We supply small film crews and time-lapse photographers, who want camera moves that repeat exactly with nobody touching the camera.
We need a motorized pan and tilt head that stands upright on their tripods and sliders.

1. Volume is 800 a year. Works cost should be 650 euros or less, with no more than 10,000 euros of tooling.
2. It carries 6 kg of camera and lens, with the centre of gravity within 50 mm of the tilt axis. To balance different cameras, the camera's base must set anywhere from 20 to 80 mm below that axis, with 50 mm of fore-and-aft adjustment. The lens must be able to stand over the pan axis.
3. Pan turns without limit. Tilt goes half a turn each way from level. Both run at 18 degrees a second.
4. Position is read to 0.03 degrees or finer, with no visible play on reversal. With the motors off, an operator can set a pose by pushing the camera.
5. Rated draw is 18 W, accessories apart. It runs for an hour at that draw on the LP-E6 batteries crews carry (7.2 V, 1.8 Ah, 38.4 x 56.8 x 21 mm), or from an adapter with a 5.5 x 2.1 mm plug.
6. Mass is under 2.8 kg with batteries. It travels in a tripod bag's pocket, 450 x 160 x 160 mm clear.
7. It fits a 3/8-16 UNC tripod stud, 1/4-20 UNC camera threads, 15 mm camera rods and ISO 518 shoe accessories. Control is by radio. Six-way modular leads go to the slider, focus motor and rangefinder, and 3.5 mm leads to the shutter.
8. Use is dry, from 0 to 40 °C.
9. We are a general precision engineering firm with sheet metal, machining, printing, welding and assembly under one roof. Outside suppliers cover moulding, casting, extrusion, finishing, electronics and stock drive parts.

---

**Three newton metres for as long as the shot lasts**

The camera weighs 6 x 9.81 = 59 N. At 50 mm from the tilt axis it asks 59 x 0.05 = 2.9 N m, continuously. The cradle's own weight, about 0.3 kg, adds up to 0.3 N m. On a level tripod pan has only friction and inertia to overcome, but I give it the same drive: one set of pieces then serves both axes, which helps the cost. At 18 degrees a second the outputs turn at 3 rpm.

**An L that opens into a straight line**

A fork would hold the camera from both sides. Round a 140 mm camera, with one 40 mm drive arm and a plain 15 mm arm, it is 195 mm wide. Foot and pan drive (63 mm), 80 mm from the camera's base to the axis and 30 mm of arm above it make 173 mm of height, so it misses the 160 mm pocket. A single upright leaves the camera's other side free, but a rigid L of this size is 239 mm high and 205 mm deep over the batteries, so it misses too.

I therefore put a hinge between the pan module and the upright, opening outward until they lie in line. With the plate folded, the head packs to about 395 x 125 x 135 mm. Foot and batteries each stand 23 mm out on the same side.

The hinge must not depend on friction when loaded. At the far end of the plate's slot the camera hangs 159 mm inside the pivot: 59 x 0.159 = 9.4 N m, in the closing direction. The upper cheeks' square toes stand on the lower cheeks about 16 mm from the pivot. That is 590 N over two toes of 8 x 6.5 mm, or 6 MPa.

Disc springs of 570 N press the upper cheeks between bronze washers. Friction at 0.2 gives about 4.4 N m over both sides, enough for the empty upright: even the whole head's 2.45 kg, set at the tilt axis, would ask 24 x 0.162 = 3.9 N m. The camera comes off before folding.

With the head upside down, the same 9.4 N m would open the hinge. On a tripod carried on a shoulder the head can slant, and the camera then pulls across its whole distance from the pivot. Its centre of gravity lies 159 mm inside and up to 162 + 50 = 212 mm above, so √(159² + 212²) = 265 mm away: 59 x 0.265 = 15.6 N m. An M4 screw through each lower cheek into the upper one therefore locks it, 16.3 mm from the pivot: 15.6 / 0.0163 = 960 N, shared by the two. For folding, each screw moves to a second hole in its cheek. They turn with the 2.5 mm key that comes with the head.

**Three small belts instead of one costly reducer**

Worm gears would stop the operator from posing the head by hand. Cheap planetary gearheads have play that a long lens shows. Two strain-wave reducers would take most of 650 euros. Toothed belts run backward, have little play and are stock items.

The module is 40 mm thick, which admits a NEMA 17 motor 20 mm long, with 0.16 N m holding torque. Two equal belt stages to 33.6:1 would need 5.8:1 each. After a 16-tooth pinion that is 93 teeth, 89 mm across at 3 mm pitch: wider than the 86 mm housing. Three stages fit: 64/16 x 38/13 x 46/16 = 33.6.

At 70% of holding torque and 97% a stage, the output has 0.16 x 33.6 x 0.97³ x 0.7 = 3.4 N m. The peak, at 90%, is 4.4 N m. The belts then pull 28, 87 and 201 N against 40, 100 and 240 N allowed.

The output pulley is only 45 mm across, so its axis can lie 17 mm off the housing's middle. That leaves room for the second shaft beside the spindle. The pulleys, apart from the bought motor pinion, are milled from 6061 aluminium; each groove is a single arc, so it can be drilled, and the tips are milled round.

**Carrying a camera on one side**

Each stainless spindle runs in two 6804 bearings, 19.7 mm apart between centres. On the tilt axis, a camera at the slot's end hangs 144 mm beyond the outer bearing, which then carries 59 x (144 + 19.7)/19.7 = 490 N. The output belt adds a few hundred newtons on the inner one. The static rating is about 2.3 kN.

Both bearings sit in one bore of the base. The inner spacer is 0.12 mm shorter than the outer, so the output pulley's screws draw the play out.

**Endless belts that can be changed**

A shaft held at both ends closes a ring round its belt. The second shaft is therefore carried from below, by a milled yoke whose bearing boss stands inside the hollow pulley. The first shaft's upper bearing sits in a bridge that unscrews.

Each belt has its own adjustment: slots in the motor plate, two rollers on an eccentric, and a sliding yoke with a draw screw. The bridge and motor plate are laser-cut, and the bridge's fits are then machined.

**Housings without tooling**

Die-casting tools for one base and two covers would exceed 10,000 euros. All are milled from 6061-T6 and anodised, split at mid-thickness; the two bases are identical. Aluminium also takes the motor drivers' heat, through 5 mm bosses behind the boards. It blocks radio, so the pan cover has an ABS window at its edge for the antenna.

The battery bracket is milled acetal, because its two catches are spring arms of the same piece.

**Balancing the camera**

A vertical bar, a cross rod and a slotted plate give three adjustments. Wing knobs clamp the bar, the rod and the plate's fold, and two more hold accessory rods; the camera screw has its own wheel. The camera's base sets from 10 to 80 mm below the tilt axis. There a cap screw in the bar meets the hub, which also keeps the bar from dropping out. At 95 mm, where the bar's end would reach the hub, the outermost knob would swing √(132² + 75²) = 152 mm out and hit the pan cover, 142 mm from the axis. The rod slides 57 mm. The slot lies 102 to 159 mm from the upright's middle and spans the pan axis at 132 mm.

Hub, corner clamp and plate are 7075-T6, because their jaws bend. With the camera at the slot's end, the plate sees 59 x 57 = 3,360 N mm where the slot begins; the section modulus there is about 66 mm³, which gives 50 MPa.

A cap screw in the rod stops the plate level. Its head bears about 8 mm from the rod's axis: 5.5 N m / 0.008 m = 690 N.

Upside down that stop does nothing, and the plate would hang on its clamp alone. An M4 screw through the back of the plate's curl into the rod then locks it level. It too bears about 8 mm out, and takes the same 690 N. On a shoulder the camera's centre of gravity can pull from 93 mm along the plate and 80 + 11 + 50 = 141 mm above the rod, so √(93² + 141²) = 169 mm away: 59 x 0.169 / 0.008 = 1,250 N on stop or lock, still to be tested. For folding it is parked in the clamp's jaw; it fits the same 2.5 mm key.

**Power on the upright, nothing wired in the foot**

One pack holds 13 Wh, or 43 minutes at 18 W. Two in series hold 26 Wh, 1.4 hours, and give the steppers 14.4 V. They sit on the upright's back, with a short lead into the same DC inlet that takes the adapter.

One harness crosses the hinge in a flat braided sleeve with a slack bulge. Foot and cradle hold no electrics, so pan needs no slip ring as long as no outside lead is plugged in. A magnet in each output pulley faces a 14-bit sensor: 360/16,384 = 0.022 degrees. It reads the output itself, beyond any belt stretch.

**Building it and opening it again**

- Bearings, spacers, retainer and spindle enter the base from outside.
- The first shaft, the motor and the yoke with the second axle follow from inside. The middle belt is laid round both axles before the second pulley is bonded on; in service it lifts out with both shafts.
- Bridge, output belt and output pulley come next, then tensioning.
- Boards go into the covers. Motors and harness are plugged in with each cover open beside its base.
- Hinge, foot, shoe, battery bracket and cradle complete the head. The bar's stop screw goes in once the bar is through the hub.

The foot's central screw lies behind a stainless insert, which carries the tripod thread.

**Check against the brief**

1. Cost and tooling: not costed. Shared drives, stock belts and untooled housings serve both; quotes, machining times and jigs must be added up before release.
2. Tilt torque for the payload: to be tested; 3.2 N m is needed against a calculated 3.4 N m, a thin margin. If it stalls, it needs a longer motor. Grip of the hand clamps under 6 kg, above all the plate's when tilted past 90°: to be tested. Upside down, 5.5 N m would hang on that clamp alone, so the plate's lock screw must be in before the camera goes past 90°. Adjustment: met, 10 to 80 mm and 57 mm, and the slot spans the pan axis. Centred there, a camera can be about 145 mm wide before it meets the height knob. The plate's middle never comes nearer than 17 mm to the tilt axis, so a camera balanced over its own screw stays 1 N m out.
3. Endless pan: met on batteries; a lead to an adapter or slider winds up and limits it. Would the buyer pay for a slip ring to cure that? Tilt: met by the cradle. With the bar at its stop and the rod fully out, the outermost knob above the pan cover swings √(117² + 75²) = 139 mm out, and 142 mm is free. Camera and lens must also swing within 142 mm of the axis to clear that cover. Do the buyer's lenses, or must the upright grow? Speed: to be tested, at 101 rpm on the motor.
4. Reading: the step is met, 0.022 degrees. Accuracy after calibration, play and posing by hand: to be tested.
5. Draw and running time: to be tested; 1.4 hours calculated. With a focus motor the draw may reach 2.3 A, outside the rated figure. The packs' fit in contacts and catches needs trying.
6. Mass: estimated at 2.16 kg, possibly up to 2.45 kg, without the brake; to be weighed with it. Pocket: met as drawn; to be checked again with the brake, and with a taller upright if the lenses need one.
7. Interfaces: provided. Radio control and the boards' circuits: to be tested.
8. Heat at 40 °C: to be tested; the drivers are estimated at 118 °C, 141 °C at worst. Many such chips are allowed only 125 °C, so the 5 mm bosses must widen before release; the thin torque margin leaves no current to spare. Running time at 0 °C: to be tested; the packs can lose 1 - 18/26 = 31% of their charge to the cold before the hour is missed. The 0.6 mm gaps at foot and hub are unsealed, so dry use only.

Holding the camera when the power fails: missed, because there is no brake. If the supply is pulled, an unbalanced camera swings down. The tilt motor needs a spring-applied brake of over 3.2 / 33.6 = 0.095 N m, with a hand release for posing. Only 0.7 mm is free behind that motor, so the tilt cover and packs must stand further out, by less than the 160 - 135 = 25 mm the pocket leaves; the brake's draw must be worked out. Unless both hinge screws and the plate's lock screw are in, the head must not hang upside down or ride on a shoulder with its camera, which would open the hinge or fold the plate against friction alone.

The model that follows has no brake yet. Next:

1. Fit the brake and widen the drivers' bosses. Load the brake, the lock screws and the stops of bar and plate with 6 kg. Add up cost and tooling. Release waits for these.
2. Get the buyer's answers. Release waits for them, on the lenses and on the slip ring.

design.py (build123d, millimetres) builds the pieces and their assembly, and ends with product, the parts list, where each made piece names the folder of its shop programs. Its other words: bodies: what moves as one, the first standing still; joins: how the copies of a body hold; joints: a tree, each at 0 in the pose drawn; after: joints that move first; holds_by: the pair that keeps a setting, or hand, or load; stops: copies that meet at the end of a range; couples: gears, screws, belts and cables; cables: drawn only; order: each copy with the way it comes from, and how far; show: about six seconds of the product at work; stands: false if it is held, hung or bolted down; mounted: what a wall, door or bench holds; beside: lies by the product; slings: cloth or cord fast to two bodies; limbs: a latch, tab or flap that bends as part of its piece; carries: the load of its use; yearly: how many are made in a year; spec: the ratings, loads, sizes and flows of such a product; turn: leaves its place by turning; drives: what moves each axis; tools: tool points with their payload. Part 1 of 3:

FILE: design.py
"""Motorized pan and tilt camera head: two equal belt-driven modules, a hinge between them and a folding cradle."""
import math

from build123d import *


# ---- Pose
FOLD_OPEN = 6.5
TILT_TURN = 4
PLATE_FOLD = 93

# ---- Threads, ISO metric coarse: pitch, tap drill, clearance hole
PITCH = {2: 0.4, 2.5: 0.45, 3: 0.5, 4: 0.7, 6.35: 1.27}
CORE = {2: 1.6, 2.5: 2.05, 3: 2.5, 4: 3.3, 6.35: 5.1}
CLEAR = {2: 2.4, 2.5: 2.9, 3: 3.4, 4: 4.5}
SINK = 2.24  # head of an ISO 10642 screw, in diameters
RUN_OUT = 1.6  # pitches drilled past a blind thread
REAM_ROOM = 0.6  # drilled past a reamed hole
BLEND = 3.2  # inside corners of milled pockets
EDGE = 0.6  # chamfer on outer edges
PIN_FIT, RING_FIT, BEARING_PLAY = 0.02, 0.01, 0.02  # under or over a dowel, over a sliding outer ring, inside a bearing
BOND_PLAY = 0.03  # for retaining compound
LEAD_IN = 0.3  # chamfer at the mouth of a fit

# ---- Drive module: z along the output axis from the output face, x toward the nose
CASE_T, CASE_W, CASE_Y = 40, 86, -17
NOSE_X, SEAM_X, END_X, NOSE_R = 30, -78, -90.5, 11
CHEEK_T = 6.5
WALL, FLOOR_Z = 2.5, 2
MID = CASE_T / 2
NEAR_Y, FAR_Y = CASE_Y - CASE_W / 2, CASE_Y + CASE_W / 2
NECK_W = CASE_W - 2 * CHEEK_T
CHEEK_SCREW_IN, CHEEK_SCREW_SPAN, CHEEK_THREAD = 4, 24, 6.5
COVER_SCREWS = [(x, CASE_Y + side * y) for x, y in ((25.5, 29.5), (-86.3, 33)) for side in (-1, 1)]
COVER_SEAT_Z, COVER_SEAT_D, COVER_THREAD = 35, 5, 6
CASE_DOWELS, CASE_DOWEL_D, CASE_DOWEL_L = [(24, -52.5), (-80, 13.5)], 2.5, 8
DRAW_X, DRAW_Z, DRAW_SEAT_Y = 22.2, 7.3, -55.5  # screw that tensions the output belt
DRAW_RECESS_Z, DRAW_RECESS = 9.8, (13, 6.5)
SLEEVE_W, SLEEVE_T, SLEEVE_WALL, SLEEVE_GRIP = 30, 5, 0.5, 3.5
SLEEVE_NOTCH = (SLEEVE_W + 0.4, SLEEVE_T - 0.2)
HARNESS_D, HARNESS_OFF, GROMMET_T, GROMMET_SLIT = 2.2, 9, 3, 0.1
HINGE_BLOCK_X, HINGE_BLOCK_Y = SEAM_X + WALL, 26.5  # solid corners for the cheek screws
NEAR_BLOCK, FAR_BLOCK, COVER_BLOCK_X = (18.5, -42.5), (21.5, 9), 21  # solid corners at the nose
DECK_Z, DECK_EDGE = 7, [(-13, -25.8), (-31, -10.6)]  # thick floor round the spindle
GUIDE, YOKE_PAD = (-14.5, -47.5), (10.5, -49.3)  # corners of the yoke's guide and of the pad for its near screw
LEDGE_Y, POST_CORNER = -20, (-23, 11.5)  # seats of the motor plate

# ---- Spindle
MAIN_BEARING = (20, 32, 7, 23.8)  # 6804: bore, outside, width, inner ring
BEARING_Z = (1.5, 21.2)
PRELOAD = 0.06  # the inner rings are drawn together, each by half its bearing's end play and 0.01; the inner spacer is faced to suit its pair
INNER_Z = (BEARING_Z[0] + PRELOAD, BEARING_Z[1] - PRELOAD)
CLAMP_GAP = 0.3  # under the pulley and the retainer, so that they clamp the rings whatever the bearings' width
BOSS_D, BOSS_Z, LIP_D = 35.6, 29.2, 29
RETAINER_D, RETAINER_T, RETAINER_CIRCLE = 44, 2, 19.25
SPINDLE_NOSE_D, SPINDLE_NOSE_Z, SPINDLE_TOP, SPINDLE_THREAD = 23, -3, 29, 10
SPINDLE_BORE = (8.5, 13)  # hollow down to here
DRIVE_DOWEL_R, DRIVE_DOWEL_D, DRIVE_DOWEL_L = 7.5, 3, 6
PULLEY_CIRCLE, PULLEY_THREAD, PULLEY_DOWEL_D, PULLEY_DOWEL_L = 7, 6.5, 2.5, 6
MAGNET_D, MAGNET_T = 6, 2  # magnetised across its diameter
WEB_Z, RETAINER_SEAT = SPINDLE_TOP + CLAMP_GAP, RETAINER_T + CLAMP_GAP
BEARING_TOP, INNER_TOP = BEARING_Z[1] + MAIN_BEARING[2], INNER_Z[1] + MAIN_BEARING[2]
SPACER_L = BEARING_Z[1] - BEARING_Z[0] - MAIN_BEARING[2]
INNER_SPACER, OUTER_SPACER = (MAIN_BEARING[0] + 0.1, SPINDLE_NOSE_D, SPACER_L - 2 * PRELOAD, 0.2), (LIP_D, MAIN_BEARING[1] - 0.1, SPACER_L, 0.2)  # bore, outside, length, chamfer
RETAINER_STEP_D, PILOT_D, MAGNET_POCKET_D = MAIN_BEARING[1] + 0.4, MAIN_BEARING[0] + 0.04, MAGNET_D + 0.1
NOSE_D = SPINDLE_NOSE_D - 0.03
SPINDLE_PROFILE = [(MAIN_BEARING[0] - 0.6, SPINDLE_TOP), (MAIN_BEARING[0], SPINDLE_TOP - 0.3), (MAIN_BEARING[0], INNER_Z[0]), (NOSE_D, INNER_Z[0])]

# ---- Belt drive, 64/16 x 38/13 x 46/16 = 33.6
# At peak torque the belts pull 28, 87 and 201 N and may bear 40, 100 and 240; each pinion has six teeth or more in mesh
# A groove is one arc between two tip radii, and a belt's tooth one arc
GT2 = {"pitch": 2, "back": 0.38, "land": 0.254, "tooth": (0.53, 0.73), "groove": 1.15, "depth": 0.76, "tip": 0.15}
HTD3 = {"pitch": 3, "back": 0.8, "land": 0.381, "tooth": (0.87, 1.22), "groove": 1.9, "depth": 1.28, "tip": 0.3}
GT3 = {"pitch": 3, "back": 0.89, "land": 0.381, "tooth": (0.81, 1.14), "groove": 1.75, "depth": 1.17, "tip": 0.3}
PINION_TEETH, FIRST_TEETH, SECOND_TEETH, OUTPUT_TEETH = 16, (64, 13), (38, 16), 46
BELT_TEETH, BELT_W, BELT_Z = (83, 50, 58), (6, 9, 12), (3, 10, 20.2)
FIRST_AT, SECOND_X, MOTOR_ANGLE, ECCENTRIC_AT = (-36.5, -35.3), -3, 115, (-25.5, -23)
FIRST_Z, FIRST_STEP_D, FIRST_CUP = (2.8, 9.3, 9.7, 19.3), 14.4, (35, 7.3)  # wheel, step, pinion
SECOND_Z, SECOND_FLANGE_D, SECOND_CUP = (9.8, 19.2, 19.8, 32.4), 37.6, (29, 17.9)  # wheel, flange, pinion
OUTPUT_Z, OUTPUT_FLANGE_D = (20.1, 32.4, 33), 45  # teeth, flange
BELL_D, BELL_Z, DISH_D, DISH_Z = 36.4, 29.6, 38.4, 32
FIRST_BEARING, SECOND_BEARING = (5, 13, 4, 7.6), (8, 16, 5, 10.6)  # F695, F688
FLANGE_OUT, FLANGE_T, END_FLOAT = 1, 1, 0.2  # the inner rings are bonded to their axles; the outer rings slide, as far as their flanges let them
FIRST_SEAT_D, SECOND_SEAT_D = FIRST_BEARING[1] + RING_FIT, SECOND_BEARING[1] + RING_FIT
FIRST_AXLE, SECOND_AXLE = (2.5, 22), (3, 28)  # lower end, length
FIRST_AXLE_D, SECOND_AXLE_D = FIRST_BEARING[0] - PIN_FIT, SECOND_BEARING[0] - PIN_FIT  # ISO 2338 pins of class h8, on which the bearings keep their clearance
FIRST_COLLAR = (7, FIRST_AXLE[0] + FIRST_BEARING[2], sum(FIRST_AXLE) - FIRST_BEARING[2])  # diameter, ends
SECOND_COLLAR = (10, 17.5, SECOND_Z[3])
FIRST_SEATS = (FIRST_COLLAR[1] - FLANGE_T, FIRST_COLLAR[2] + FLANGE_T + END_FLOAT)  # faces for the bearings' flanges
SECOND_SEATS = (SECOND_AXLE[0] + FLANGE_T + END_FLOAT, SECOND_COLLAR[1] - FLANGE_T)
FIRST_BOSS_D, EYE_D = 18, 17
BRIDGE_T, PILLAR_W, PILLAR_THREAD, BRIDGE_DOWEL_D, BRIDGE_DOWEL_L = 3, 7, 6.5, 2.5, 6
BRIDGE_SCREWS, BRIDGE_DOWEL_STEP = [(-65, -46), (-27.2, -9)], 6
BRIDGE_DOWELS = [(x, y + BRIDGE_DOWEL_STEP) for x, y in BRIDGE_SCREWS]
BRIDGE_SLOT = (3.2, BRIDGE_DOWEL_D + PIN_FIT)  # the first dowel locates the bridge; the second only clocks it, in a slot that points at the first
ROLLER_BEARING, ROLLER_Z, THROW = (6, 13, 5, 8.2), 9.7, 2  # two 686; half a turn takes up 3 mm of belt
ROLLER_PIN_D = ROLLER_BEARING[0] - BOND_PLAY
ECCENTRIC_D, ECCENTRIC_STEP, ECCENTRIC_TOP, ECCENTRIC_SLOT, ECCENTRIC_HOLE = 12, (7.6, 0.5), 28.7, (1, 1.2), 4.1
ECCENTRIC_STEM = [(3.2, ECCENTRIC_TOP), (4, ECCENTRIC_TOP - 0.4), (4, FIRST_SEATS[1]), (ECCENTRIC_D, FIRST_SEATS[1])]  # M4
ROLLER_TOP = ROLLER_Z + 2 * ROLLER_BEARING[2]
ECCENTRIC_FACE = ROLLER_TOP + ECCENTRIC_STEP[1]
# The yoke slides between the guide and the nose wall, which take the belts' turning moment; its two screws stand on either side of the shaft
GUIDE_PLAY, YOKE_ROOM, YOKE_SLOT = 0.05, 0.9, (4.2, 3.4)  # it travels 0.6 each way
YOKE_X, YOKE_Y = (GUIDE[0] + GUIDE_PLAY, NOSE_X - WALL - GUIDE_PLAY), (-56.5, -41.3, DECK_EDGE[0][1] - YOKE_ROOM, -17)  # near end, face for the draw screw, far side, ear
YOKE_Z, YOKE_BOSS_D, YOKE_RECESS_D, YOKE_SWEEP_D, YOKE_EAR_X = (9.3, 12.2), 21, 18.4, 39.2, 17  # top under the wheel, top of the ears
YOKE_RELIEF = 0.3  # under the sole: the yoke seats on its two ears alone, where the screws clamp it
YOKE_SOLE = FLOOR_Z + YOKE_RELIEF
YOKE_SCREWS, YOKE_THREAD, DECK_THREAD, WASHER_M3 = [(14.3, -53), (DRAW_X, -21.5)], 7, 5.1, (3.2, 7, 0.5)

# ---- Motor, NEMA 17
MOTOR_S, MOTOR_L, MOTOR_CORNER, MOTOR_HOLES, MOTOR_PILOT = 42.3, 20, 4.5, 31, (22, 2)
MOTOR_SHAFT_D, MOTOR_SHAFT_L, MOTOR_FLAT, MOTOR_THREAD = 5, 14, 2, 4.5  # the shaft is ordered at this length
MOTOR_SEAT_Z, MOTOR_PLATE_T, MOTOR_SLOT = 14.8, 2, (5.4, 3.4)
MOTOR_PLATE_SCREWS = [(-82, -14), (-82, 2), (-26.8, 16.5)]
PINION_Z, PINION_D, PINION_SCREW_Z = (2.4, 2.9, 9.3, 13.7), 13, 11.5
MOTOR_Z = MOTOR_SEAT_Z + MOTOR_PLATE_T

# ---- Boards, against the covers' backs with their parts facing inward
BOARD_T, BOARD_Z, BOARD_BOSS_D, BOARD_THREAD = 1.6, 34.2, 6, 3
BOARD_BACK = BOARD_Z + BOARD_T
BOARD_X, BOARD_Y, BOARD_LOBE = (-74.5, 17.3), (-57, -22.5), (-32, -9)
BOARD_TAB = (-84.5, -42.8, -34)  # carries the power button
WALL_SCREWS, FREE_SCREWS = [(x, -51) for x in (-57, -25)], [(-1.5, -48.3), (11, -12.5), (-42.5, -26.5)]
BOARD_SCREWS = WALL_SCREWS + FREE_SCREWS
ENCODER_X, ENCODER_W, ENCODER_SCREWS = (-32, 11.5), 14, [(8, 0), (-16, 0)]
SOCKET_PITCH, SOCKET_DEEP, SOCKET_HIGH, PLUG_OUT, PLUG_GRIP = 1.25, 4.2, 4.3, 3, 0.04  # JST GH, side entry
ENCODER_PINS, ENCODER_SOCKET_X, ENCODER_SOCKET_Y = 4, -27.25, (-17, 4)  # on the main board, on the encoder's; both mouths look toward +y
POWER_PITCH, POWER_W, POWER_HIGH = 1.5, 5.8, 7.5  # JST ZE, top entry
POWER_SOCKETS = {"Motor": (4, -66, -27.3), "Harness": (5, -52.7, -27.3)}  # pins, place

# ---- Ports
PORT_DEEP = 1.2
PORT_Y = NEAR_Y + PORT_DEEP
MODULAR_W, MODULAR_H, MODULAR_L = 13.2, 11.5, 13  # 6P6C, plug 9.7 wide
MODULAR_X = (8.6, -14.6)
MODULAR_Z = BOARD_Z - MODULAR_H / 2
MODULAR_WINDOW, MODULAR_R = (MODULAR_W + 1, MODULAR_H + 1), 1.3  # its corners keep the cutter's radius
MODULAR_PINS = [((k - 2.5) * 1.02, 10.84 - k % 2 * 2.54) for k in range(6)] + [(-6.2, 9.6), (6.2, 9.6)]  # contacts, tabs of the shield
MODULAR_PEGS, PEG, PEG_HOLE = [(-6, 6), (6, 6)], (2.2, 2.8), 2.3  # they take the plug's push and pull
PAN_RECESS, TILT_RECESS, RECESS_Z, RECESS_R = (-1.5, 17.5), (-23.2, 17.5), (21.3, 37), 2.6
DC_X, DC_AXIS, DC_BODY, DC_MOUTH = -33.5, 6.5, (9, 14.5, 11), 6.4  # 5.5 x 2.1 barrel socket
DC_PINS = [(0, 13.2), (0, 7.7)]
PHONE_X, PHONE_AXIS, PHONE_BODY, PHONE_NOSE = (-50, -66), 2.6, (6.1, 12.1, 5.2), (5, 2)  # 3.5 mm stereo socket
PHONE_PINS = [(2.3, 5.2), (2.3, 10), (-2.3, 12.3)]
ROUND_RECESS, ROUND_RECESS_Z = (14, 11.5), 30
PIN_D, PIN_HOLE, PIN_L = 0.6, 0.8, 2.2
BUTTON_Y, BUTTON_AXIS, BUTTON_D, BUTTON_SLOT = -38.4, 2.2, 3.2, (5.4, 3.6)
BUTTON_PINS = [(-2.2, 5.2), (2.2, 5.2)]
WINDOW_X, WINDOW_T, WINDOW_Z = (-66, 15), 3, 33
ANTENNA, ANTENNA_X = (30, 3.6, 0.4), -4

# ---- Stepper drivers, each in line with its motor's socket
MOTOR_DRIVER, FOCUS_DRIVER = (POWER_SOCKETS["Motor"][1], -39.2), (MODULAR_X[0], -27)
HEAT_BOSS_D = 5  # behind each driver, level with the board's seats; through thermal paste it takes the driver's heat into the cover

# ---- Foot
FOOT_D, FOOT_H, FACE_GAP = 48, 23, 0.6
FOOT_SEAT_Z = -7  # under the central screw's head
INSERT_D, INSERT_PITCH, INSERT_L, INSERT_COLLAR = 14, 1, 11, (18, 2)
FOOT_MOUTH_D, FOOT_THREAD, INSERT_RELIEF, INSERT_SUNK = INSERT_COLLAR[0] + 0.2, INSERT_L + 2, (12.4, 2), 0.1
SPANNER_HOLES, SPANNER_D = [(-7.2, 0), (7.2, 0)], 1.5  # for a pin spanner
TRIPOD_D, TRIPOD_PITCH = 9.525, 1.5875  # 3/8-16 UNC, ISO 1222

# ---- Hinge: cheeks about the pivot, x toward their module, z inward from the inner face
LOWER_CHEEK_L, UPPER_CHEEK_L = 54, 84
TONGUE_L, TONGUE_T, TONGUE_R, TOE_W, TOE_RELIEF = 51, 4, 5, 8, 0.3
DISC_D, DISC_T = 34, 3
PIVOT_D, PIVOT_H, PIVOT_PLAY, PIVOT_THREAD, BUSH_D = 12, 4.8, 0.08, 6.4, 14
WASHER_D, WASHER_T, SPRING_D, SPRING_T = 26, 0.5, 25, 0.7
SPRING_SEAT, TENON_W, TENON_H = 3.3, 5.5, 1.5
BUSH = (PIVOT_D, BUSH_D + 0.05, SPRING_SEAT - WASHER_T - 0.1, 0.2)  # bore, outside, length, chamfer
STOP_R, STOP_D, STOP_L, STOP_DEEP, STOP_SWING, STOP_GROOVE = 16.3, 4, 6, 3.8, 46, (4.1, 2)
LOCK_PARK_X = 30  # a lock screw waits here while the hinge is free; it locks the hinge at STOP_R
SLEEVE_BULGE = [(-5.5, 58), (-13, 40), (-14.5, 26), (-11, 12), (-2.5, 2), (10, -3.5)]  # on the upright, from the pivot

# ---- Accessory shoe and battery bracket, on the tilt module
SHOE_L, SHOE_W, SHOE_T, SHOE_NOTCH_W, SHOE_NOTCH_L, SHOE_BEVEL = 58, 29, 4, 13, 18, 1
SHOE_SCREWS, SHOE_HOLES = [(-7, 9), (7, 9)], (50, 23.5)
SHOE_WAY = (18.7, 2.1)  # under the lips of each notch, ISO 518
SHOE_BOSS = (23.5, -27.5, -6.5)
BRACKET_X, BRACKET_Y, BRACKET_T, BRACKET_R = (SEAM_X, 22), (-56, 23), 10.5, 5
BRACKET_SCREWS, BRACKET_BOSS_D, BRACKET_SEAT, BRACKET_SEAT_D = [(-28, 13), (-28, -32)], 7, 4.5, 6
BRACKET_BOSS_Z = BOARD_BACK + 0.6  # the bosses end clear of the tracks on the board's back
PACK, PACK_X, PACK_Y, PACK_FLOOR, PACK_PLAY = (38.4, 56.8, 21), (-54, -2), -14.6, 2, 0.3  # LP-E6
CONTACT_X, CONTACT_W, BLADE, BLADE_SPAN = (-66, 10), 6.4, (0.6, 9, 4), 14
CONTACT_SCREW_X, CONTACT_THREAD = (-42, -14), 5
LEAD_X, LEAD_Z, LEAD_D, LEAD_HOLE = -31, 45.5, 3, 3.2
PACK_GROOVE, PACK_SEAM = (5.8, 8.3, 1.8), (2, 1.2)  # across both ends, from, to and deep; along the back
LIP_Z, LIP = 6, (1.4, 2, 26)  # above the bay's floor; a lip stands out, is high and is long by this
CATCH_T, CATCH_NECK, CATCH_GAP, CATCH_LIFT, CATCH_HOOK = 2, 19, 3.2, 0.5, (7, 11)  # 7 N on the ribs frees a pack
CATCH_HEAD_T, CATCH_RIBS, CATCH_RIB = 5, 3, (1.5, 0.5)  # pitch, depth
NEAR_LUG, FAR_LUG_L, LUG_T, LUG_H = (-61, 10), 24, 6, 4.5

# ---- Cradle: x out of the upright's middle along the tilt axis, y along the rod, z along the bar
HUB_D, HUB_FACE, HUB_FRONT, HUB_H, HUB_Y, HUB_R = 46, 25, 43, 21, (-26.5, 20.5), 3
SECTION, SECTION_R, SLIDE_PLAY, SLIDE_R = (12, 13), 3, 0.06, 2.7  # the bars bear on their milled flats; the holes clear their corners
BAR_X, BAR_Y, BAR_Z = 35, -11.5, (-70.5, 53)
BAR_SLIT, BAR_JAW_R, BAR_KNOB_Y, BAR_KNOB_THREAD, BAR_END = (33.5, 36.5), 2, -22, 6.6, 1
BAR_STOP_Z, BAR_STOP_THREAD = -58.27, 8.5  # ends the travel with the camera's base 80 below the tilt axis
TICKS, TICK_PITCH, TICK_L, TICK_DEEP, TICK_FIRST = 15, 5.7, 4, 0.25, 2.5
RIG_BORE = 15.05  # takes a 15 mm camera rod
RIG_Y, RIG_FLOOR, RIG_SLIT, RIG_KNOB = 3.5, 27, 5.5, (36, 14.5)
RIG_RELIEF, RIG_RELIEF_Y = 2, -2  # frees the jaws from the bore's floor
CORNER_X, CORNER_STEP, CORNER_W, CORNER_H, JAW_H, CORNER_SLIT = (26.5, 81.5), (55, 59), 22, 21, 17, 5.6
ROD_X, ROD_Z, ROD_Y, CORNER_KNOB_X = 66, 46, (-82, 3.5), 76.7
ROD_SEAT_D, ROD_SEAT_FLATS, ROD_SEAT_PLAY = 14, 10, 0.04  # with the plate level its jaws wedge on the four arcs between the flats
ROD_TICKS = 10
ROD_STOP_Y, ROD_STOP_THREAD = -78, 6
CAP_D, CAP_T = 18, 3.5
KNOB, KNOB_NECK, KNOB_TIP, KNOB_EDGE, KNOB_THREAD = (24, 10, 13), (8, 3.5), 0.8, 0.4, 12.2
KNOB_SLEEVE = (CLEAR[4], 9, 13, 0.3)  # bore, outside, length, chamfer

# ---- Camera plate: about the rod, x toward the underside, -z toward the tip
PLATE_W, PLATE_T, CURL_R, PLATE_SPAN, PLATE_EDGE = 35, 5, 9.5, 128.5, 0.5
ROOT_JAW, ROOT_KNOB, ROOT_HOLE = 17.5, (-11, 13), (12, 12)
ROOT_SLIT, ROOT_THROAT = (-1.7, 5), (3.6, 10)  # beside the rod the slit is narrower than the stop screw's head, which so keeps the plate on
TIP_JAW, TIP_SLIT, TIP_KNOB, JAW_R = 113.5, 6, 118.3, 4
STOP_SLOT_W, STOP_SLOT_Y, STOP_HEAD_D = 8, -1, 7  # the head beds in the slot's round end
PLATE_LOCK_Y, PLATE_LOCK_SEAT = 9, (7.8, 0.9)  # a screw from the curl's back into the rod locks the plate level; folded, it is parked in ROOT_HOLE
SLOT, SLOT_W, RECESS_W, RECESS_DEEP, PIN_HOLE_AT = (36, 93), 5, 22, 2, 22.5
PAD, PAD_W, PAD_T, PAD_R, PAD_SLOT_W = (20, 108), 31, 1.5, 2, 8
PAD_GRID = (3, 0.8, 0.15)  # the sheet's embossed waffle: pitch, width, depth
CAMERA_D, CAMERA_OUT, CAMERA_NECK_D, CAMERA_HEAD = 6.35, 4.5, 4.7, (20, 5.8)  # 1/4-20 UNC, ISO 1222
WHEEL_D, WHEEL_T, WHEEL_CIRCLE, WHEEL_FLUTES, FLUTE_D, FLUTE_DEEP = 44, 5, 7.5, 60, 1.5, 0.4
WHEEL_THREAD, PIN_HOLE_D = 3.8, 2.5
PLATE_UNDER = PLATE_T - CURL_R
PLATE_Y = ROD_Y[1] + PLATE_W / 2

# ---- Key holder
HOLDER, HOLDER_R, HOLDER_NOTCH, HOLDER_WAIST = (77, 29, 5.5), 7, 17.5, 12.5
KEY_GROOVE, KEY_BEND, HOLDER_EYE, HOLDER_EYE_D = (3.2, 3), 3, (33, 11), 2.5
KEY_MAGNET, KEY_POCKET_D, KEY_MAGNET_X = (3, 1.5), 3.1, 21
KEYS = {2: [(26.5, 9.5), (-32, 9.5), (-32, -5)], 2.5: [(-31, -10), (34, -10), (34, 6.5)]}
HOLDER_AT, HOLDER_TURN = (-41.6, -110, 0), -29

UP, DOWN = (Align.CENTER, Align.CENTER, Align.MIN), (Align.CENTER, Align.CENTER, Align.MAX)
X, Y, Z = Vector(1, 0, 0), Vector(0, 1, 0), Vector(0, 0, 1)


# ---------------------------------------------------------------- Belt layout
def polar(r, angle, centre=(0, 0)):
    return centre[0] + r * math.cos(math.radians(angle)), centre[1] + r * math.sin(math.radians(angle))


def pitch_r(form, teeth):
    return teeth * form["pitch"] / (2 * math.pi)


def belt_legs(wheels):
    """Anticlockwise round wheels (x, y, r), r < 0 for a roller on the back: each wheel's arriving heading, its wrap and the run after it."""
    runs = []
    for (x0, y0, r0), (x1, y1, r1) in zip(wheels, wheels[1:] + wheels[:1]):
        span = math.hypot(x1 - x0, y1 - y0)
        runs.append((math.atan2(y1 - y0, x1 - x0) - math.asin((r1 - r0) / span), math.sqrt(span**2 - (r1 - r0) ** 2)))
    return [(runs[k - 1][0], (runs[k][0] - runs[k - 1][0]) * math.copysign(1, w[2]) % (2 * math.pi) * abs(w[2]), runs[k][1]) for k, w in enumerate(wheels)]


def belt_point(wheels, s, out):
    """The point s along the pitch line and out toward the belt's back."""
    legs = belt_legs(wheels)
    s %= sum(wrap + run for _, wrap, run in legs)
    for (x, y, r), (heading, wrap, run) in zip(wheels, legs):
        if s <= wrap + run + 1e-9:
            t, ahead = heading + min(s, wrap) / r, max(s - wrap, 0)
            return x + (r + out) * math.sin(t) + ahead * math.cos(t), y - (r + out) * math.cos(t) + ahead * math.sin(t)
        s -= wrap + run


def belt_fit(wheels_at, length, slack, tight):
    """The setting between slack and tight at which a belt of that length is taut."""
    for _ in range(40):
        half = (slack + tight) / 2
        slack, tight = (half, tight) if sum(wrap + run for _, wrap, run in belt_legs(wheels_at(half))) < length else (slack, half)
    return slack


def belt_phase(wheels, turn):
    """With a groove of the first wheel at turn: where a tooth lies along the belt, and the turn of the second wheel."""
    (into_first, wrap, run), (into_second, _, _) = belt_legs(wheels)[:2]
    tooth = (math.radians(turn + 90) - into_first) * wheels[0][2]
    return tooth, math.degrees(into_second + (tooth - wrap - run) / wheels[1][2]) - 90


def output_wheels(y):
    return [(0, 0, pitch_r(GT3, OUTPUT_TEETH)), (SECOND_X, y, pitch_r(GT3, SECOND_TEETH[1]))]


def motor_wheels(span):
    return [(*FIRST_AT, pitch_r(GT2, FIRST_TEETH[0])), (*polar(span, MOTOR_ANGLE, FIRST_AT), pitch_r(GT2, PINION_TEETH))]


SECOND_AT = (SECOND_X, belt_fit(output_wheels, BELT_TEETH[2] * GT3["pitch"], -30, -45))


def middle_wheels(angle):
    return [(*FIRST_AT, pitch_r(HTD3, FIRST_TEETH[1])), (*SECOND_AT, pitch_r(HTD3, SECOND_TEETH[0])), (*polar(THROW, angle, ECCENTRIC_AT), -ROLLER_BEARING[1] / 2 - HTD3["back"])]


ECCENTRIC_TURN = belt_fit(middle_wheels, BELT_TEETH[1] * HTD3["pitch"], 120, 260)
WHEELS = (motor_wheels(belt_fit(motor_wheels, BELT_TEETH[0] * GT2["pitch"], 30, 45)), middle_wheels(ECCENTRIC_TURN), output_wheels(SECOND_AT[1]))
MOTOR_AT, ROLLER_AT = WHEELS[0][1][:2], WHEELS[1][2][:2]
OUTPUT_TOOTH, SECOND_TURN = belt_phase(WHEELS[2], TILT_TURN)
FIRST_TURN = (SECOND_TURN - belt_phase(WHEELS[1], 0)[1]) * SECOND_TEETH[0] / FIRST_TEETH[1]
MIDDLE_TOOTH = belt_phase(WHEELS[1], FIRST_TURN)[0]
MOTOR_TOOTH, MOTOR_TURN = belt_phase(WHEELS[0], FIRST_TURN)


# ---------------------------------------------------------------- Features
def on(normal, *points):
    """Places on a face that looks along normal."""
    return Locations(*[Plane(origin=p, z_dir=normal).location for p in points])


def level(points, z):
    return [(x, y, z) for x, y in points]


def bolt_circle(r, z, start=60):
    return [(*polar(r, start + 120 * k), z) for k in range(3)]


def bore(d, depth):
    Cylinder(d / 2, depth, align=DOWN, mode=Mode.SUBTRACT)


def drilled(d, depth):
    bore(d, depth)
    with Locations((0, 0, -depth)):
        Cone(0, d / 2, 0.3 * d, align=DOWN, mode=Mode.SUBTRACT)


def tapped(d, depth):
    bore(d, depth)
    drilled(CORE[d], depth + RUN_OUT * PITCH[d])


def seat(d, depth):
    bore(d, depth)
    Cone(d / 2, d / 2 + LEAD_IN, LEAD_IN, align=DOWN, mode=Mode.SUBTRACT)


def reamed(d, depth):
    seat(d, depth)
    drilled(d - 0.2, depth + REAM_ROOM)


def countersunk(d, depth):
    bore(CLEAR[d], depth)
    Cone(d / 2, SINK * d / 2, (SINK - 1) * d / 2, align=DOWN, mode=Mode.SUBTRACT)


def outline(*corners):
    """A polygon whose corners (x, y, r) are rounded."""
    with BuildSketch() as sketch:
        Polygon(*[c[:2] for c in corners], align=None)
        for x, y, r in (c for c in corners if len(c) > 2):
            fillet(sketch.vertices().sort_by_distance((x, y, 0))[0], r)
    return sketch.sketch


def rectangle(xs, ys, r=0):
    return outline(*[(x, y, r) if r else (x, y) for x, y in ((xs[0], ys[0]), (xs[1], ys[0]), (xs[1], ys[1]), (xs[0], ys[1]))])


def slab(sketch, z0, z1, mode=Mode.ADD, plane=Plane.XY):
    """The sketch extruded from z0 to z1 above the plane."""
    extrude(plane.offset(z0) * sketch, amount=z1 - z0, dir=plane.z_dir, mode=mode)


def disc(d, z0, z1, at=(0, 0), mode=Mode.ADD):
    with Locations((*at, z0)):
        Cylinder(d / 2, z1 - z0, align=UP, mode=mode)


def turned(*profile):
    """A half section (d, z) revolved about z."""
    revolve(Plane.XZ * outline(*[(d / 2, z) for d, z in profile]), axis=Axis.Z)


def ring(inside, outside, height, edge=0.0):
    with BuildPart() as part:
        disc(outside, 0, height)
        disc(inside, 0, height, mode=Mode.SUBTRACT)
        if edge:
            chamfer(part.edges().filter_by(GeomType.CIRCLE), edge)
    return part.part


def tip_d(form, teeth):
    return 2 * (pitch_r(form, teeth) - form["land"])


def groove_r(form, teeth):
    return tip_d(form, teeth) / 2 - form["depth"] + form["groove"] / 2


def toothed(form, teeth):
    with BuildSketch() as sketch:
        Circle(tip_d(form, teeth) / 2)
        with PolarLocations(groove_r(form, teeth), teeth):
            Circle(form["groove"] / 2, mode=Mode.SUBTRACT)
        fillet(sketch.vertices().filter_by(lambda v: math.hypot(v.X, v.Y) > groove_r(form, teeth)), form["tip"])
    return sketch.sketch


def link(*circles):
    """Round ends (x, y, r), each joined to the next by tangents."""
    with BuildSketch() as sketch:
        for pair in zip(circles, circles[1:]):
            (_, wrap0, run0), (_, wrap1, _) = belt_legs(list(pair))
            Polygon(*[belt_point(list(pair), s, 0) for s in (0, wrap0, wrap0 + run0, wrap0 + run0 + wrap1)], align=None)
        for x, y, r in circles:
            with Locations((x, y)):
                Circle(r)
    return sketch.sketch


ALONG_Y = Plane.XZ  # sketch x, z; heights run toward -y
ALONG_X = Plane.YZ  # sketch y, z; heights run toward +x


# ---------------------------------------------------------------- Housings
ROOM_NEAR, ROOM_FAR, ROOM_NOSE, ROOM_END = NEAR_Y + WALL, FAR_Y - WALL, NOSE_X - WALL, END_X + WALL
NEAR_SIDE = [(ROOM_END, CASE_Y - HINGE_BLOCK_Y, BLEND), (HINGE_BLOCK_X, CASE_Y - HINGE_BLOCK_Y, 2), (HINGE_BLOCK_X, ROOM_NEAR, BLEND)]
NEAR_NOSE, COVER_NOSE = ([(x, ROOM_NEAR, BLEND), (x, NEAR_BLOCK[1], 2), (ROOM_NOSE, NEAR_BLOCK[1], BLEND)] for x in (NEAR_BLOCK[0], COVER_BLOCK_X))
FAR_NOSE = [(ROOM_NOSE, FAR_BLOCK[1], BLEND), (*FAR_BLOCK, 2.5), (FAR_BLOCK[0], ROOM_FAR, BLEND)]
FAR_SIDE = [(HINGE_BLOCK_X, ROOM_FAR, BLEND), (HINGE_BLOCK_X, CASE_Y + HINGE_BLOCK_Y, 2), (ROOM_END, CASE_Y + HINGE_BLOCK_Y, BLEND)]
LEDGE = [(HINGE_BLOCK_X, ROOM_FAR, BLEND), (HINGE_BLOCK_X, LEDGE_Y, 2), (ROOM_END, LEDGE_Y, BLEND)]


def cheek_holes(side, z):
    return (SEAM_X - CHEEK_SCREW_IN, CASE_Y + side * NECK_W / 2, z)


def case_plan():
    return outline((END_X, NEAR_Y), (NOSE_X, NEAR_Y, NOSE_R), (NOSE_X, FAR_Y, NOSE_R), (END_X, FAR_Y))


def half_shell(side):
    """The solid outside of a module's lower (-1) or upper (1) half."""
    z0, z1 = sorted((MID, MID + side * MID))
    with BuildPart() as half:
        slab(case_plan(), z0, z1)
        chamfer(half.edges().group_by(Axis.Z)[-1 if side > 0 else 0], EDGE)
        for way in (-1, 1):  # rebates for the cheeks
            slab(rectangle((END_X, SEAM_X), sorted((CASE_Y + way * NECK_W / 2, CASE_Y + way * CASE_W / 2))), z0, z1, Mode.SUBTRACT)
            with on(way * Y, cheek_holes(way, MID + side * CHEEK_SCREW_SPAN / 2)):
                tapped(3, CHEEK_THREAD)
        with Locations((END_X, CASE_Y, MID)):
            Box(2 * WALL + 2, *SLEEVE_NOTCH, mode=Mode.SUBTRACT)
        with on(-side * Z, *level(CASE_DOWELS, MID)):
            reamed(CASE_DOWEL_D + side * PIN_FIT, CASE_DOWEL_L / 2 + (side > 0) * 0.5)
    return half.part


def make_module_base():
    with BuildPart() as base:
        add(half_shell(-1))
        deck = [(ROOM_NOSE, DECK_EDGE[0][1], BLEND), (*DECK_EDGE[0], 6), (*DECK_EDGE[1], 3), (DECK_EDGE[1][0], ROOM_FAR, BLEND)]
        post = [(POST_CORNER[0], ROOM_FAR, BLEND), (*POST_CORNER, 3), (DECK_EDGE[1][0], POST_CORNER[1], 3), (DECK_EDGE[1][0], ROOM_FAR, BLEND)]
        guide = [(GUIDE[0] - 10, ROOM_NEAR, BLEND), (GUIDE[0] - 3, GUIDE[1], 2), (*GUIDE, 1), (GUIDE[0], ROOM_NEAR, BLEND)]
        pad = [(YOKE_PAD[0], ROOM_NEAR, BLEND), (*YOKE_PAD, 3), (NEAR_BLOCK[0], YOKE_PAD[1], BLEND)]
        slab(outline(*NEAR_SIDE, *guide, *pad, *NEAR_NOSE[1:], *deck, *LEDGE), FLOOR_Z, DECK_Z, Mode.SUBTRACT)
        slab(outline(*NEAR_SIDE, *NEAR_NOSE, *FAR_NOSE, *post, *LEDGE), DECK_Z, MOTOR_SEAT_Z, Mode.SUBTRACT)
        slab(outline(*NEAR_SIDE, *NEAR_NOSE, *FAR_NOSE, *FAR_SIDE), MOTOR_SEAT_Z, MID, Mode.SUBTRACT)
        disc(BOSS_D, DECK_Z, BOSS_Z)
        disc(FIRST_BOSS_D, FLOOR_Z, FIRST_SEATS[0], FIRST_AT)
        for screw, dowel in zip(BRIDGE_SCREWS, BRIDGE_DOWELS):
            slab(link((*screw, PILLAR_W / 2), (*dowel, PILLAR_W / 2)), FLOOR_Z, FIRST_SEATS[1])
        with on(-Z, (0, 0, 0)):
            bore(RETAINER_D + 0.2, RETAINER_SEAT)
            bore(LIP_D, BOSS_Z)
        with on(-Z, (0, 0, RETAINER_SEAT)):
            seat(MAIN_BEARING[1], BEARING_TOP - RETAINER_SEAT)
        with on(-Z, *bolt_circle(RETAINER_CIRCLE, 0)):
            bore(2, DECK_Z)
        with Locations((*FIRST_AT, FIRST_SEATS[0])):
            seat(FIRST_SEAT_D, FIRST_SEATS[0] - FLOOR_Z)
        for points, z, d, depth in ((COVER_SCREWS, MID, 2.5, COVER_THREAD), (BRIDGE_SCREWS, FIRST_SEATS[1], 3, PILLAR_THREAD), (MOTOR_PLATE_SCREWS, MOTOR_SEAT_Z, 3, PILLAR_THREAD)):
            with Locations(*level(points, z)):
                tapped(d, depth)
        with Locations(*level(YOKE_SCREWS, DECK_Z)):
            bore(3, DECK_THREAD)
            bore(CORE[3], DECK_THREAD + RUN_OUT * PITCH[3])
        with Locations(*level(BRIDGE_DOWELS, FIRST_SEATS[1])):
            reamed(BRIDGE_DOWEL_D - PIN_FIT, BRIDGE_DOWEL_L - BRIDGE_T + 0.5)
        with BuildSketch(ALONG_Y.offset(-DRAW_SEAT_Y)):
            with Locations((DRAW_X, DRAW_RECESS_Z)):
                SlotOverall(*DRAW_RECESS, rotation=90)
        extrude(amount=DRAW_SEAT_Y - NEAR_Y, mode=Mode.SUBTRACT)
        with on(-Y, (DRAW_X, DRAW_SEAT_Y, DRAW_Z)):
            bore(CLEAR[2.5], NEAR_BLOCK[1] - DRAW_SEAT_Y + 1)
    return base.part


def cover(recess, jacks, drivers, nose=(), bosses=()):
    """What the two covers share: room, board seats, bosses that cool the drivers, screw holes and the modular jacks' windows."""
    r = BOARD_BOSS_D / 2
    tabs = [c for x, y in WALL_SCREWS for c in ((x - r, ROOM_NEAR, BLEND), (x - r, y + r, r - 0.1), (x + r, y + r, r - 0.1), (x + r, ROOM_NEAR, BLEND))]
    with BuildPart() as part:
        add(half_shell(1))
        slab(outline(*NEAR_SIDE, *COVER_NOSE, *nose, *FAR_NOSE, *FAR_SIDE), MID, BOARD_BACK, Mode.SUBTRACT)
        slab(outline(*NEAR_SIDE, *tabs, *COVER_NOSE, *nose, *FAR_NOSE, *FAR_SIDE), BOARD_BACK, CASE_T - WALL, Mode.SUBTRACT)
        for at, d in [(at, BOARD_BOSS_D) for at in FREE_SCREWS + ENCODER_SCREWS] + [(at, HEAT_BOSS_D) for at in drivers]:
            disc(d, BOARD_BACK, CASE_T - WALL, at)
        for at in bosses:
            disc(BRACKET_BOSS_D, BRACKET_BOSS_Z, CASE_T - WALL, at)
        with on(-Z, *level(BOARD_SCREWS + ENCODER_SCREWS, BOARD_BACK)):
            bore(2, BOARD_THREAD)
            bore(CORE[2], BOARD_THREAD + RUN_OUT * PITCH[2])
        with Locations(*level(COVER_SCREWS, CASE_T)):
            bore(COVER_SEAT_D, CASE_T - COVER_SEAT_Z)
            bore(CLEAR[2.5], MID)
        slab(rectangle(recess, RECESS_Z, RECESS_R), -PORT_Y, -NEAR_Y, Mode.SUBTRACT, ALONG_Y)
        with BuildSketch(ALONG_Y.offset(-ROOM_NEAR)):
            with Locations(*[(x, MODULAR_Z) for x in jacks]):
                RectangleRounded(*MODULAR_WINDOW, MODULAR_R)
        extrude(amount=WALL, mode=Mode.SUBTRACT)
    return part.part


def window_outline(play):
    return outline((WINDOW_X[0] + play, CASE_T - 2 * play), (WINDOW_X[0] + play, WINDOW_Z, BLEND), (WINDOW_X[1] - play, WINDOW_Z, BLEND), (WINDOW_X[1] - play, CASE_T - 2 * play))


def make_pan_cover():
    with BuildPart() as part:
        add(cover(PAN_RECESS, MODULAR_X[:1], [MOTOR_DRIVER]))
        slab(window_outline(0), -FAR_Y, WINDOW_T - FAR_Y, Mode.SUBTRACT, ALONG_Y)
    return part.part


def round_ports():
    return [(DC_X, BOARD_Z - DC_AXIS, DC_MOUTH + 0.2)] + [(x, BOARD_Z - PHONE_AXIS, PHONE_NOSE[0] + 0.4) for x in PHONE_X]


def shoe_screws(x):
    return [(x, CASE_Y + y, MID + z) for y, z in SHOE_SCREWS]


def make_tilt_cover():
    x, y0, y1 = SHOE_BOSS
    boss = [(ROOM_NOSE, y0, BLEND), (x, y0, 0.7), (x, y1, 0.7), (ROOM_NOSE, y1, BLEND)]
    with BuildPart() as part:
        add(cover(TILT_RECESS, MODULAR_X, [MOTOR_DRIVER, FOCUS_DRIVER], boss, BRACKET_SCREWS))
        with BuildSketch(ALONG_Y.offset(-PORT_Y)):
            with Locations(*[(x, ROUND_RECESS_Z) for x, _, _ in round_ports()]):
                SlotOverall(*ROUND_RECESS, rotation=90)
        extrude(amount=PORT_DEEP, mode=Mode.SUBTRACT)
        for x, z, d in round_ports():
            with on(-Y, (x, NEAR_Y, z)):
                bore(d, WALL + 1)
        with on(X, *shoe_screws(NOSE_X)):
            bore(2.5, NOSE_X - SHOE_BOSS[0])
        with Locations(*level(BRACKET_SCREWS, CASE_T)):
            bore(3, CASE_T - BRACKET_BOSS_Z)
        with BuildSketch(ALONG_X.offset(END_X)):
            with Locations((BUTTON_Y + (BUTTON_SLOT[0] - BUTTON_SLOT[1]) / 2, BOARD_Z - BUTTON_AXIS)):
                SlotOverall(*BUTTON_SLOT)
        extrude(amount=WALL + 0.5, mode=Mode.SUBTRACT)
    return part.part


def make_antenna_window():
    with BuildPart() as part:
        slab(window_outline(0.1), 0, WINDOW_T)
    return part.part


# ---------------------------------------------------------------- Spindle and drive
def make_spindle():
    with BuildPart() as part:
        turned((0, SPINDLE_TOP), *SPINDLE_PROFILE, (NOSE_D, SPINDLE_NOSE_Z + LEAD_IN), (NOSE_D - 2 * LEAD_IN, SPINDLE_NOSE_Z), (0, SPINDLE_NOSE_Z))
        with on(-Z, (0, 0, SPINDLE_NOSE_Z)):
            tapped(4, SPINDLE_THREAD)
        with Locations((0, 0, SPINDLE_TOP)):
            drilled(SPINDLE_BORE[0], SPINDLE_TOP - SPINDLE_BORE[1])
        with on(-Z, (DRIVE_DOWEL_R, 0, SPINDLE_NOSE_Z)):
            reamed(DRIVE_DOWEL_D - PIN_FIT, DRIVE_DOWEL_L / 2 + 0.5)
        with Locations(*bolt_circle(PULLEY_CIRCLE, SPINDLE_TOP)):
            tapped(2.5, PULLEY_THREAD)
        with Locations((PULLEY_CIRCLE, 0, SPINDLE_TOP)):
            reamed(PULLEY_DOWEL_D - PIN_FIT, PULLEY_DOWEL_L - 2)
    return part.part


def make_inner_spacer():
    return ring(*INNER_SPACER)


def make_outer_spacer():
    return ring(*OUTER_SPACER)


def make_bearing_retainer():
    with BuildPart() as part:
        turned((LIP_D, 0), (RETAINER_D, 0), (RETAINER_D, RETAINER_T), (RETAINER_STEP_D, RETAINER_T), (RETAINER_STEP_D, BEARING_Z[0]), (LIP_D, BEARING_Z[0]))
        with on(-Z, *bolt_circle(RETAINER_CIRCLE, 0)):
            countersunk(2, RETAINER_T)
    return part.part


def make_output_pulley():
    low, flange, top = OUTPUT_Z
    with BuildPart() as part:
        slab(toothed(GT3, OUTPUT_TEETH), low, flange)
        disc(OUTPUT_FLANGE_D, flange, top)
        disc(DISH_D, DISH_Z, top, mode=Mode.SUBTRACT)
        disc(BELL_D, low, BELL_Z, mode=Mode.SUBTRACT)
        disc(SPINDLE_NOSE_D, INNER_TOP, BELL_Z)
        disc(PILOT_D, INNER_TOP, WEB_Z, mode=Mode.SUBTRACT)
        with Locations(*bolt_circle(PULLEY_CIRCLE, DISH_Z)):
            countersunk(2.5, DISH_Z - WEB_Z)
        disc(PULLEY_DOWEL_D + PIN_FIT, WEB_Z, DISH_Z, (PULLEY_CIRCLE, 0), Mode.SUBTRACT)
        disc(MAGNET_POCKET_D, DISH_Z - MAGNET_T, DISH_Z, mode=Mode.SUBTRACT)
    return part.part


FIRST_PULLEY = ((GT2, HTD3), FIRST_TEETH, FIRST_Z, FIRST_STEP_D, FIRST_CUP, FIRST_COLLAR, FIRST_AXLE_D + BOND_PLAY)
SECOND_PULLEY = ((HTD3, GT3), SECOND_TEETH, SECOND_Z, SECOND_FLANGE_D, SECOND_CUP, SECOND_COLLAR, SECOND_AXLE_D + BOND_PLAY)


def compound_pulley(forms, teeth, levels, flange_d, cup, collar, bore_d):
    """A hollow wheel below, a pinion above, a flange between them, and a collar for the bearings. The axle is bonded in with retaining compound."""
    with BuildPart() as part:
        slab(toothed(forms[0], teeth[0]), *levels[:2])
        disc(flange_d, *levels[1:3])
        slab(toothed(forms[1], teeth[1]), *levels[2:])
        disc(cup[0], levels[0], cup[1], mode=Mode.SUBTRACT)
        disc(*collar)
        with Locations((0, 0, collar[2])):
            seat(bore_d, collar[2] - collar[1])
    return part.part


def make_first_pulley():
    return compound_pulley(*FIRST_PULLEY)


def make_second_pulley():
    return compound_pulley(*SECOND_PULLEY)


def make_yoke():
    """It carries the second shaft from below, in a boss inside the wheel, so that it closes no ring round a belt."""
    (left, right), (near, face, far, ear), r = YOKE_X, YOKE_Y, BLEND + 0.1
    block, pad_x, pad_y = NEAR_BLOCK[0] - LEAD_IN, YOKE_PAD[0] - LEAD_IN, YOKE_PAD[1] + YOKE_ROOM
    back, nose = [(left, far, YOKE_BOSS_D / 2), (left, near, r)], [(block, face, 2.6), (right, face, r)]
    plan = outline(*back, (block, near, r), *nose, (right, ear, r), (YOKE_EAR_X, ear, r), (YOKE_EAR_X, far, r))
    with BuildPart() as part:
        slab(plan, DECK_Z, YOKE_Z[1])
        disc(YOKE_SWEEP_D, *YOKE_Z, SECOND_AT, Mode.SUBTRACT)
        slab(rectangle((left, pad_x - 1), (near, far)), *YOKE_Z, Mode.SUBTRACT)
        slab(outline(*back, (pad_x, near, r), (pad_x, pad_y, r), (block, pad_y, r), *nose, (right, far, r)), YOKE_SOLE, DECK_Z)
        disc(YOKE_BOSS_D, YOKE_Z[0], SECOND_SEATS[1], SECOND_AT)
        disc(YOKE_RECESS_D, YOKE_SOLE, SECOND_SEATS[0], SECOND_AT, Mode.SUBTRACT)
        for normal, z in zip((-Z, Z), SECOND_SEATS):
            with on(normal, (*SECOND_AT, z)):
                seat(SECOND_SEAT_D, SECOND_SEATS[1] - SECOND_SEATS[0])
        with BuildSketch(Plane.XY.offset(DECK_Z)):
            with Locations(*YOKE_SCREWS):
                SlotOverall(*YOKE_SLOT, rotation=90)
        extrude(amount=YOKE_Z[1] - DECK_Z, mode=Mode.SUBTRACT)
        with on(-Y, (DRAW_X, face, DRAW_Z)):
            tapped(2.5, YOKE_THREAD)
    return part.part


def make_bridge():
    r, eye = PILLAR_W / 2, (*FIRST_AT, EYE_D / 2)
    (x0, y0), (x1, y1) = BRIDGE_DOWELS
    with BuildPart() as part:
        with BuildSketch():
            add(link((*BRIDGE_DOWELS[0], r), (*BRIDGE_SCREWS[0], r), eye, (*ECCENTRIC_AT, r + 1.5), (*BRIDGE_SCREWS[1], r), (*BRIDGE_DOWELS[1], r)))
            add(link((*BRIDGE_DOWELS[0], r), eye))
            with Locations(BRIDGE_DOWELS[1]):
                SlotOverall(*BRIDGE_SLOT, rotation=math.degrees(math.atan2(y1 - y0, x1 - x0)), mode=Mode.SUBTRACT)
        extrude(amount=BRIDGE_T)
        chamfer(part.faces().sort_by(Axis.Z)[0].inner_wires().edges(), LEAD_IN)
        for hole, d, points in ((seat, FIRST_SEAT_D, [FIRST_AT]), (seat, BRIDGE_DOWEL_D + PIN_FIT, BRIDGE_DOWELS[:1]), (bore, CLEAR[3], BRIDGE_SCREWS), (bore, ECCENTRIC_HOLE, [ECCENTRIC_AT])):
            with on(-Z, *level(points, 0)):
                hole(d, BRIDGE_T)
    return part.part

def make_eccentric():
    with BuildPart() as part:
        turned((0, ECCENTRIC_TOP), *ECCENTRIC_STEM, (ECCENTRIC_D, ECCENTRIC_FACE), (0, ECCENTRIC_FACE))
        disc(ECCENTRIC_STEP[0], ROLLER_TOP, ECCENTRIC_FACE, (THROW, 0))
        disc(ROLLER_PIN_D, ROLLER_Z, ROLLER_TOP, (THROW, 0))
        chamfer(part.edges().group_by(Axis.Z)[0], LEAD_IN)
        with Locations((0, 0, ECCENTRIC_TOP)):
            Box(ECCENTRIC_D, *ECCENTRIC_SLOT, align=DOWN, mode=Mode.SUBTRACT)
    return part.part


def motor_screws():
    return [(MOTOR_AT[0] + i * MOTOR_HOLES / 2, MOTOR_AT[1] + j * MOTOR_HOLES / 2) for i in (-1, 1) for j in (-1, 1)]


def make_motor_plate():
    x0, x1, y0, y1 = (round(MOTOR_AT[k] + way * 20.5) for k in (0, 1) for way in (-1, 1))
    (ear_x, ear_y0), (_, ear_y1), (tab_x, tab_y) = MOTOR_PLATE_SCREWS
    with BuildPart() as part:
        with BuildSketch():
            add(outline((ear_x - 4.5, y0, 3), (x1 - 3, y0, 1), (x1, y0 + 3, 1), (x1, tab_y - 5.5, 1), (tab_x + 4.5, tab_y - 5.5, 3), (tab_x + 4.5, y1, 3), (x0, y1, 3), (x0, ear_y1 + 5.5, 1), (ear_x - 4.5, ear_y1 + 5.5, 3)))
            with Locations(MOTOR_AT):
                Circle(MOTOR_PILOT[0] / 2 + 0.1, mode=Mode.SUBTRACT)
            with Locations(*motor_screws()):
                Circle(CLEAR[3] / 2, mode=Mode.SUBTRACT)
            with Locations(*MOTOR_PLATE_SCREWS):
                SlotOverall(*MOTOR_SLOT, rotation=MOTOR_ANGLE, mode=Mode.SUBTRACT)
        extrude(amount=MOTOR_PLATE_T)
    return part.part


def make_motor():
    with BuildPart() as part:
        Box(MOTOR_S, MOTOR_S, MOTOR_L, align=UP)
        chamfer(part.edges().filter_by(Axis.Z), MOTOR_CORNER)
        disc(MOTOR_PILOT[0], -MOTOR_PILOT[1], 0)
        disc(MOTOR_SHAFT_D + 0.1, -MOTOR_PILOT[1], MOTOR_L - 3, mode=Mode.SUBTRACT)
        with on(-Z, (0, 0, 0)):
            with GridLocations(MOTOR_HOLES, MOTOR_HOLES, 2, 2):
                bore(3, MOTOR_THREAD)
    return part.part


def make_motor_shaft():
    with BuildPart() as part:
        disc(MOTOR_SHAFT_D, -MOTOR_SHAFT_L, MOTOR_L - 3.1)
        slab(rectangle((MOTOR_FLAT, MOTOR_SHAFT_D), (-MOTOR_SHAFT_D, MOTOR_SHAFT_D)), -MOTOR_SHAFT_L, -MOTOR_PILOT[1] - 0.5, Mode.SUBTRACT)
    return part.part


def make_motor_pinion():
    with BuildPart() as part:
        disc(PINION_D, *PINION_Z[:2])
        slab(toothed(GT2, PINION_TEETH), *PINION_Z[1:3])
        disc(PINION_D, *PINION_Z[2:])
        disc(MOTOR_SHAFT_D, PINION_Z[0], PINION_Z[3], mode=Mode.SUBTRACT)
        with on(X, (PINION_D / 2, 0, PINION_SCREW_Z)):
            bore(2.5, PINION_D / 2)
    return part.part


def make_belt(form, stage, first_tooth):
    wheels, (half, depth) = WHEELS[stage], form["tooth"]
    with BuildPart() as part:
        with BuildSketch():
            with BuildLine():
                s = 0
                for _, wrap, run in belt_legs(wheels):
                    ThreePointArc(*[belt_point(wheels, s + wrap * k / 2, form["back"]) for k in range(3)])
                    Line(*[belt_point(wheels, s + wrap + run * k, form["back"]) for k in range(2)])
                    s += wrap + run
            make_face()
            teeth = [[belt_point(wheels, first_tooth + k * form["pitch"] + u, -form["land"] - h) for u, h in ((-half, 0), (0, depth), (half, 0))] for k in range(BELT_TEETH[stage])]
            edges = [e for tooth, following in zip(teeth, teeth[1:] + teeth[:1]) for e in (Edge.make_three_point_arc(*tooth), Edge.make_line(tooth[2], following[0]))]
            add(Face(Wire(edges)), mode=Mode.SUBTRACT)
        extrude(amount=BELT_W[stage], dir=Z)
    return part.part


def make_inner_ring(bearing):
    return ring(bearing[0], bearing[3], bearing[2], 0.15)


def make_outer_ring(bearing, flanged=False):
    with BuildPart() as part:
        add(ring(bearing[3] + BEARING_PLAY, bearing[1], bearing[2]))
        if flanged:
            with Locations((0, 0, bearing[2] - FLANGE_T)):
                add(ring(bearing[1], bearing[1] + 2 * FLANGE_OUT, FLANGE_T))
    return part.part


# ---------------------------------------------------------------- Boards and what plugs into them
def flipped(points):
    """Module places as a board sees them from its parts' side."""
    return [(x, -y, *rest) for x, y, *rest in points]


def port_pins(x, pins):
    return [(x + dx, PORT_Y + dy) for dx, dy in pins]


def button_pins():
    return [(END_X + 3 + dx, BUTTON_Y + dy) for dy, dx in BUTTON_PINS]


def board_corners(tab=False):
    (x0, x1), (y0, y1), (lobe_x, lobe_y) = BOARD_X, BOARD_Y, BOARD_LOBE
    ear = [(x0, BOARD_TAB[2]), (BOARD_TAB[0], BOARD_TAB[2]), (BOARD_TAB[0], BOARD_TAB[1]), (x0, BOARD_TAB[1])] if tab else []
    return [(x, y, 1) for x, y in [(x0, y0), (x1, y0), (x1, lobe_y), (lobe_x, lobe_y), (lobe_x, y1), (x0, y1), *ear]]


def encoder_corners():
    return [(ENCODER_X[i], j * ENCODER_W / 2, 1) for i, j in ((0, -1), (1, -1), (1, 1), (0, 1))]


def board(corners, screws, pins=(), pegs=()):
    with BuildPart() as part:
        slab(outline(*flipped(corners)), 0, BOARD_T)
        for d, points in ((2.2, screws), (PIN_HOLE, pins), (PEG_HOLE, pegs)):
            if points:
                with Locations(*level(flipped(points), BOARD_T)):
                    bore(d, BOARD_T)
    return part.part


def make_pan_board():
    return board(board_corners(), BOARD_SCREWS, port_pins(MODULAR_X[0], MODULAR_PINS), port_pins(MODULAR_X[0], MODULAR_PEGS))


def make_tilt_board():
    pins = [p for x in MODULAR_X for p in port_pins(x, MODULAR_PINS)] + [p for x in PHONE_X for p in port_pins(x, PHONE_PINS)]
    return board(board_corners(tab=True), BOARD_SCREWS, pins + port_pins(DC_X, DC_PINS) + button_pins(), [p for x in MODULAR_X for p in port_pins(x, MODULAR_PEGS)])


def make_encoder_board():
    return board(encoder_corners(), ENCODER_SCREWS)


def solder_pins(pins):
    with Locations(*level(pins, 0)):
        Cylinder(PIN_D / 2, PIN_L, align=UP)


def make_modular_jack():
    """Hangs under z = 0 with its mouth on y = 0, as the other ports do."""
    with BuildPart() as part:
        slab(rectangle((-MODULAR_W / 2, MODULAR_W / 2), (-MODULAR_H, 0)), -MODULAR_L, 0, plane=ALONG_Y)
        for w, z0, z1 in ((9.9, -10.2, -3.4), (6.2, -3.4, -1.9), (4.1, -1.9, -0.7)):  # plug and latch
            slab(rectangle((-w / 2, w / 2), (z0, z1)), 2 - MODULAR_L, 0, Mode.SUBTRACT, ALONG_Y)
        with Locations(*[(x, 7, -10.2) for x, _ in MODULAR_PINS[:6]]):
            Box(0.45, 9, 1.2, align=UP)
        solder_pins(MODULAR_PINS)
        for at in MODULAR_PEGS:
            disc(PEG[0], 0, PEG[1], at)
    return part.part
